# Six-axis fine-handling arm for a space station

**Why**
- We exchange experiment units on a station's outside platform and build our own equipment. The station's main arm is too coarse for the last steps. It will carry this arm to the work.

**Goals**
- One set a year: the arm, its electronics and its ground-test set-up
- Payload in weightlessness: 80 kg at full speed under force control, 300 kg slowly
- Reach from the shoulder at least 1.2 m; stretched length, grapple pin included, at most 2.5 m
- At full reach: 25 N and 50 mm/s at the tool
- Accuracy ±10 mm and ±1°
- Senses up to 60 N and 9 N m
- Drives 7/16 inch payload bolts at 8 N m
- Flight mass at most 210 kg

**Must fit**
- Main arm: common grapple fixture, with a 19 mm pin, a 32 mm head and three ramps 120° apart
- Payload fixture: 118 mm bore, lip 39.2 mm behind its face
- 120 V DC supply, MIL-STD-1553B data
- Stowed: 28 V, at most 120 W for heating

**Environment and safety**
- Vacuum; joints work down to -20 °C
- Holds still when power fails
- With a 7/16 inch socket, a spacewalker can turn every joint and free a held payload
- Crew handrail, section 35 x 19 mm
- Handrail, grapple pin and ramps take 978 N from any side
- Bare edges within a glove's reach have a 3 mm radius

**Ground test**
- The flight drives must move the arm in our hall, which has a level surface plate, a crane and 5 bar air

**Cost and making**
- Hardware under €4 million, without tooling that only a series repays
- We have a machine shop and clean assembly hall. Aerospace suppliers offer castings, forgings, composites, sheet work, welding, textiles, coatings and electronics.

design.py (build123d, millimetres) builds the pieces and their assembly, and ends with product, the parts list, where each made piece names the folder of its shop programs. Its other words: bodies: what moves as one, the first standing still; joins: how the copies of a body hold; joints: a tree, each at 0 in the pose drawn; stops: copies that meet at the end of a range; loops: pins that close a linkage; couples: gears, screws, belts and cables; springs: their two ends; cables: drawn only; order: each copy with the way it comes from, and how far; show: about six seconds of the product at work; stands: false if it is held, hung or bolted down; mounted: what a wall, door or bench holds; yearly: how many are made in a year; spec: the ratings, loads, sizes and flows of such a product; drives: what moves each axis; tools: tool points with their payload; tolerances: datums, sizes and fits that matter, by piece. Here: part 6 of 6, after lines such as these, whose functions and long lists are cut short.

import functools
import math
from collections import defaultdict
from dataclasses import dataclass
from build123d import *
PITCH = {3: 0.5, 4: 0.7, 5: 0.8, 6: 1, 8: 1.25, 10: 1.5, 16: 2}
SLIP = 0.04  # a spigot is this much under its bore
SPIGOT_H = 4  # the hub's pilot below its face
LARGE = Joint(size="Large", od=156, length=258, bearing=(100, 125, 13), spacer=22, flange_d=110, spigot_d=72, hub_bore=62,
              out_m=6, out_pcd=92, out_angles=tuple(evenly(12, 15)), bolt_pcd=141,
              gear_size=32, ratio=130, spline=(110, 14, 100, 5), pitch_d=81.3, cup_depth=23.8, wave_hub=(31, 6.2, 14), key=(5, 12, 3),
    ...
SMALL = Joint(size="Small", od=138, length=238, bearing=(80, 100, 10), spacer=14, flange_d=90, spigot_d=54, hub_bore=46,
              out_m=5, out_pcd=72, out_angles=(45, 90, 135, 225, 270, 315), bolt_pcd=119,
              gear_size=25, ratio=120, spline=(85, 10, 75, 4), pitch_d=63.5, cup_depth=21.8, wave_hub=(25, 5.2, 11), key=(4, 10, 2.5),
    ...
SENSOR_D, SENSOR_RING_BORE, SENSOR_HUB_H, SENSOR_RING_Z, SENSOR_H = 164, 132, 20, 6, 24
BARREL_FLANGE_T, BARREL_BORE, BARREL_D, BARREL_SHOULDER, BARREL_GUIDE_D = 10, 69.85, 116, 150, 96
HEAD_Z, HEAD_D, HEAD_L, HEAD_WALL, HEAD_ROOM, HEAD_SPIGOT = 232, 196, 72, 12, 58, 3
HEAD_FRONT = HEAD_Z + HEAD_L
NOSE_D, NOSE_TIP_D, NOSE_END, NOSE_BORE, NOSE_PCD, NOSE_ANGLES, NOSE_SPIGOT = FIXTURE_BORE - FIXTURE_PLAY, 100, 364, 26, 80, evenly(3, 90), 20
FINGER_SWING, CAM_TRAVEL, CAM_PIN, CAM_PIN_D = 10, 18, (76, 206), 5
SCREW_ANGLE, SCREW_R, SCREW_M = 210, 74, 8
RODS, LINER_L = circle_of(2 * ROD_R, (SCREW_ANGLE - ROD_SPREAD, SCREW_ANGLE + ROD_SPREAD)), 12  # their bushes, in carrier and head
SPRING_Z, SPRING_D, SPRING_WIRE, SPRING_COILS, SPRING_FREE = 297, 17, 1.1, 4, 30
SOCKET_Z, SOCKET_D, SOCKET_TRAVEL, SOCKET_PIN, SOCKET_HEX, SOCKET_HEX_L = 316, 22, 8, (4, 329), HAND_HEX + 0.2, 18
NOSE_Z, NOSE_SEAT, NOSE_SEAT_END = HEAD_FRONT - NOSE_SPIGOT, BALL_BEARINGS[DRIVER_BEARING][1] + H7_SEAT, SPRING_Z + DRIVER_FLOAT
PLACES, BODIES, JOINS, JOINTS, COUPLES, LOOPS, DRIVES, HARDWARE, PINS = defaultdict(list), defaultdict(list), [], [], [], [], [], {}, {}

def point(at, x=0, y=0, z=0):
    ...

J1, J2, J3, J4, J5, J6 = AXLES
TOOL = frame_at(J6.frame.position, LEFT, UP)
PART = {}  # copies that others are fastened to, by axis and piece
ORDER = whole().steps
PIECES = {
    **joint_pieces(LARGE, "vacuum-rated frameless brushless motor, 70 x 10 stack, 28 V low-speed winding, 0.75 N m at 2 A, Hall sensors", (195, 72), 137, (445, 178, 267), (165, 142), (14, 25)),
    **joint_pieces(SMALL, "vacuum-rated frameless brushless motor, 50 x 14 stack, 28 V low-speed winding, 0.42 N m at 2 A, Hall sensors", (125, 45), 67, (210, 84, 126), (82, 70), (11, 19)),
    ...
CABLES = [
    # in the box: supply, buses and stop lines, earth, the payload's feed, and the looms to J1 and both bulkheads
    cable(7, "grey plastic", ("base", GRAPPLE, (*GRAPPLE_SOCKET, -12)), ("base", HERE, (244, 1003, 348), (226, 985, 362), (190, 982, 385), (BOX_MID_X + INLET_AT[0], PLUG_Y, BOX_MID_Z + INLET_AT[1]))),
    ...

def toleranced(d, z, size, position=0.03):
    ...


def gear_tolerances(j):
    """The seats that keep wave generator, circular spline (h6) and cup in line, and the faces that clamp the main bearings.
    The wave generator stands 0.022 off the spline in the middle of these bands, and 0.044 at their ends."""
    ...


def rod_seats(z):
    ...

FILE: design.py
product = {
    "name": "Space station six-axis robot arm",
    "yearly": 1,
    "pieces": PIECES,
    "bodies": {"base": BODIES["base"], **BODIES},
    "joins": JOINS,
    "joints": JOINTS,
    "stops": [{"joint": "socket", "at": at, "between": [PART["socket"], PART["socket pin"]]} for at in (0, SOCKET_TRAVEL)],
    "loops": LOOPS,
    "couples": COUPLES,
    "springs": [{"copy": PART["spring"], "from": ["driver", point(TOOL, z=SPRING_Z)], "to": ["socket", point(TOOL, z=SOCKET_Z)]}],
    "drives": DRIVES,
    "tools": [{"on": PART["nose"], "at": point(TOOL, z=NOSE_END), "payload_kg": 80}],
    "cables": CABLES,
    "order": ORDER,
    "show": [
        {"move": {J2.name: -35, J3.name: 70, J4.name: -35}, "seconds": 1.5},
        {"move": {J1.name: 20, J5.name: 30, J6.name: 90}, "seconds": 1.2},
        {"move": {"finger screw": 360 * CAM_TRAVEL / PITCH[SCREW_M], "bolt driver": 720}, "seconds": 1.2},
        {"move": {J1.name: 0, J5.name: 0, J6.name: -90}, "seconds": 1.2},
        {"move": {J2.name: 0, J3.name: 0, J4.name: 0, J6.name: 0, "finger screw": 0}, "seconds": 1.5},
    ],
    "tolerances": {**gear_tolerances(LARGE), **gear_tolerances(SMALL),
                   "Loop drum": {"features": [toleranced(SMALL.spigot_d - SLIP, SENSOR_RING_Z + 1, "h7")]}, "Force sensor": {"features": [toleranced(SMALL.spigot_d, SENSOR_RING_Z + SPIGOT_H / 2, "H7")]},
                   "Tool head": {"features": [toleranced(HEAD_ROOM, HEAD_FRONT - 10, "H7"), *rod_seats(HEAD_Z + LINER_L / 2)]}, "Carrier plate": {"features": rod_seats(BARREL_SHOULDER + LINER_L / 2)},
                   "Tool nose": {"features": [toleranced(HEAD_ROOM - SLIP, HEAD_FRONT - 10, "h7"), toleranced(NOSE_D, HEAD_FRONT + 20, "h9"), toleranced(NOSE_SEAT, SPRING_Z - 5, "JS7")]}},
    "stands": False,
    "mounted": [PART["stand"]],
    "spec": {"grams": 230000,
             "volts": 120, "hot": {copy: 40 for copies in BODIES.values() for copy in copies if "heater" in copy}},  # where the thermostats open
}
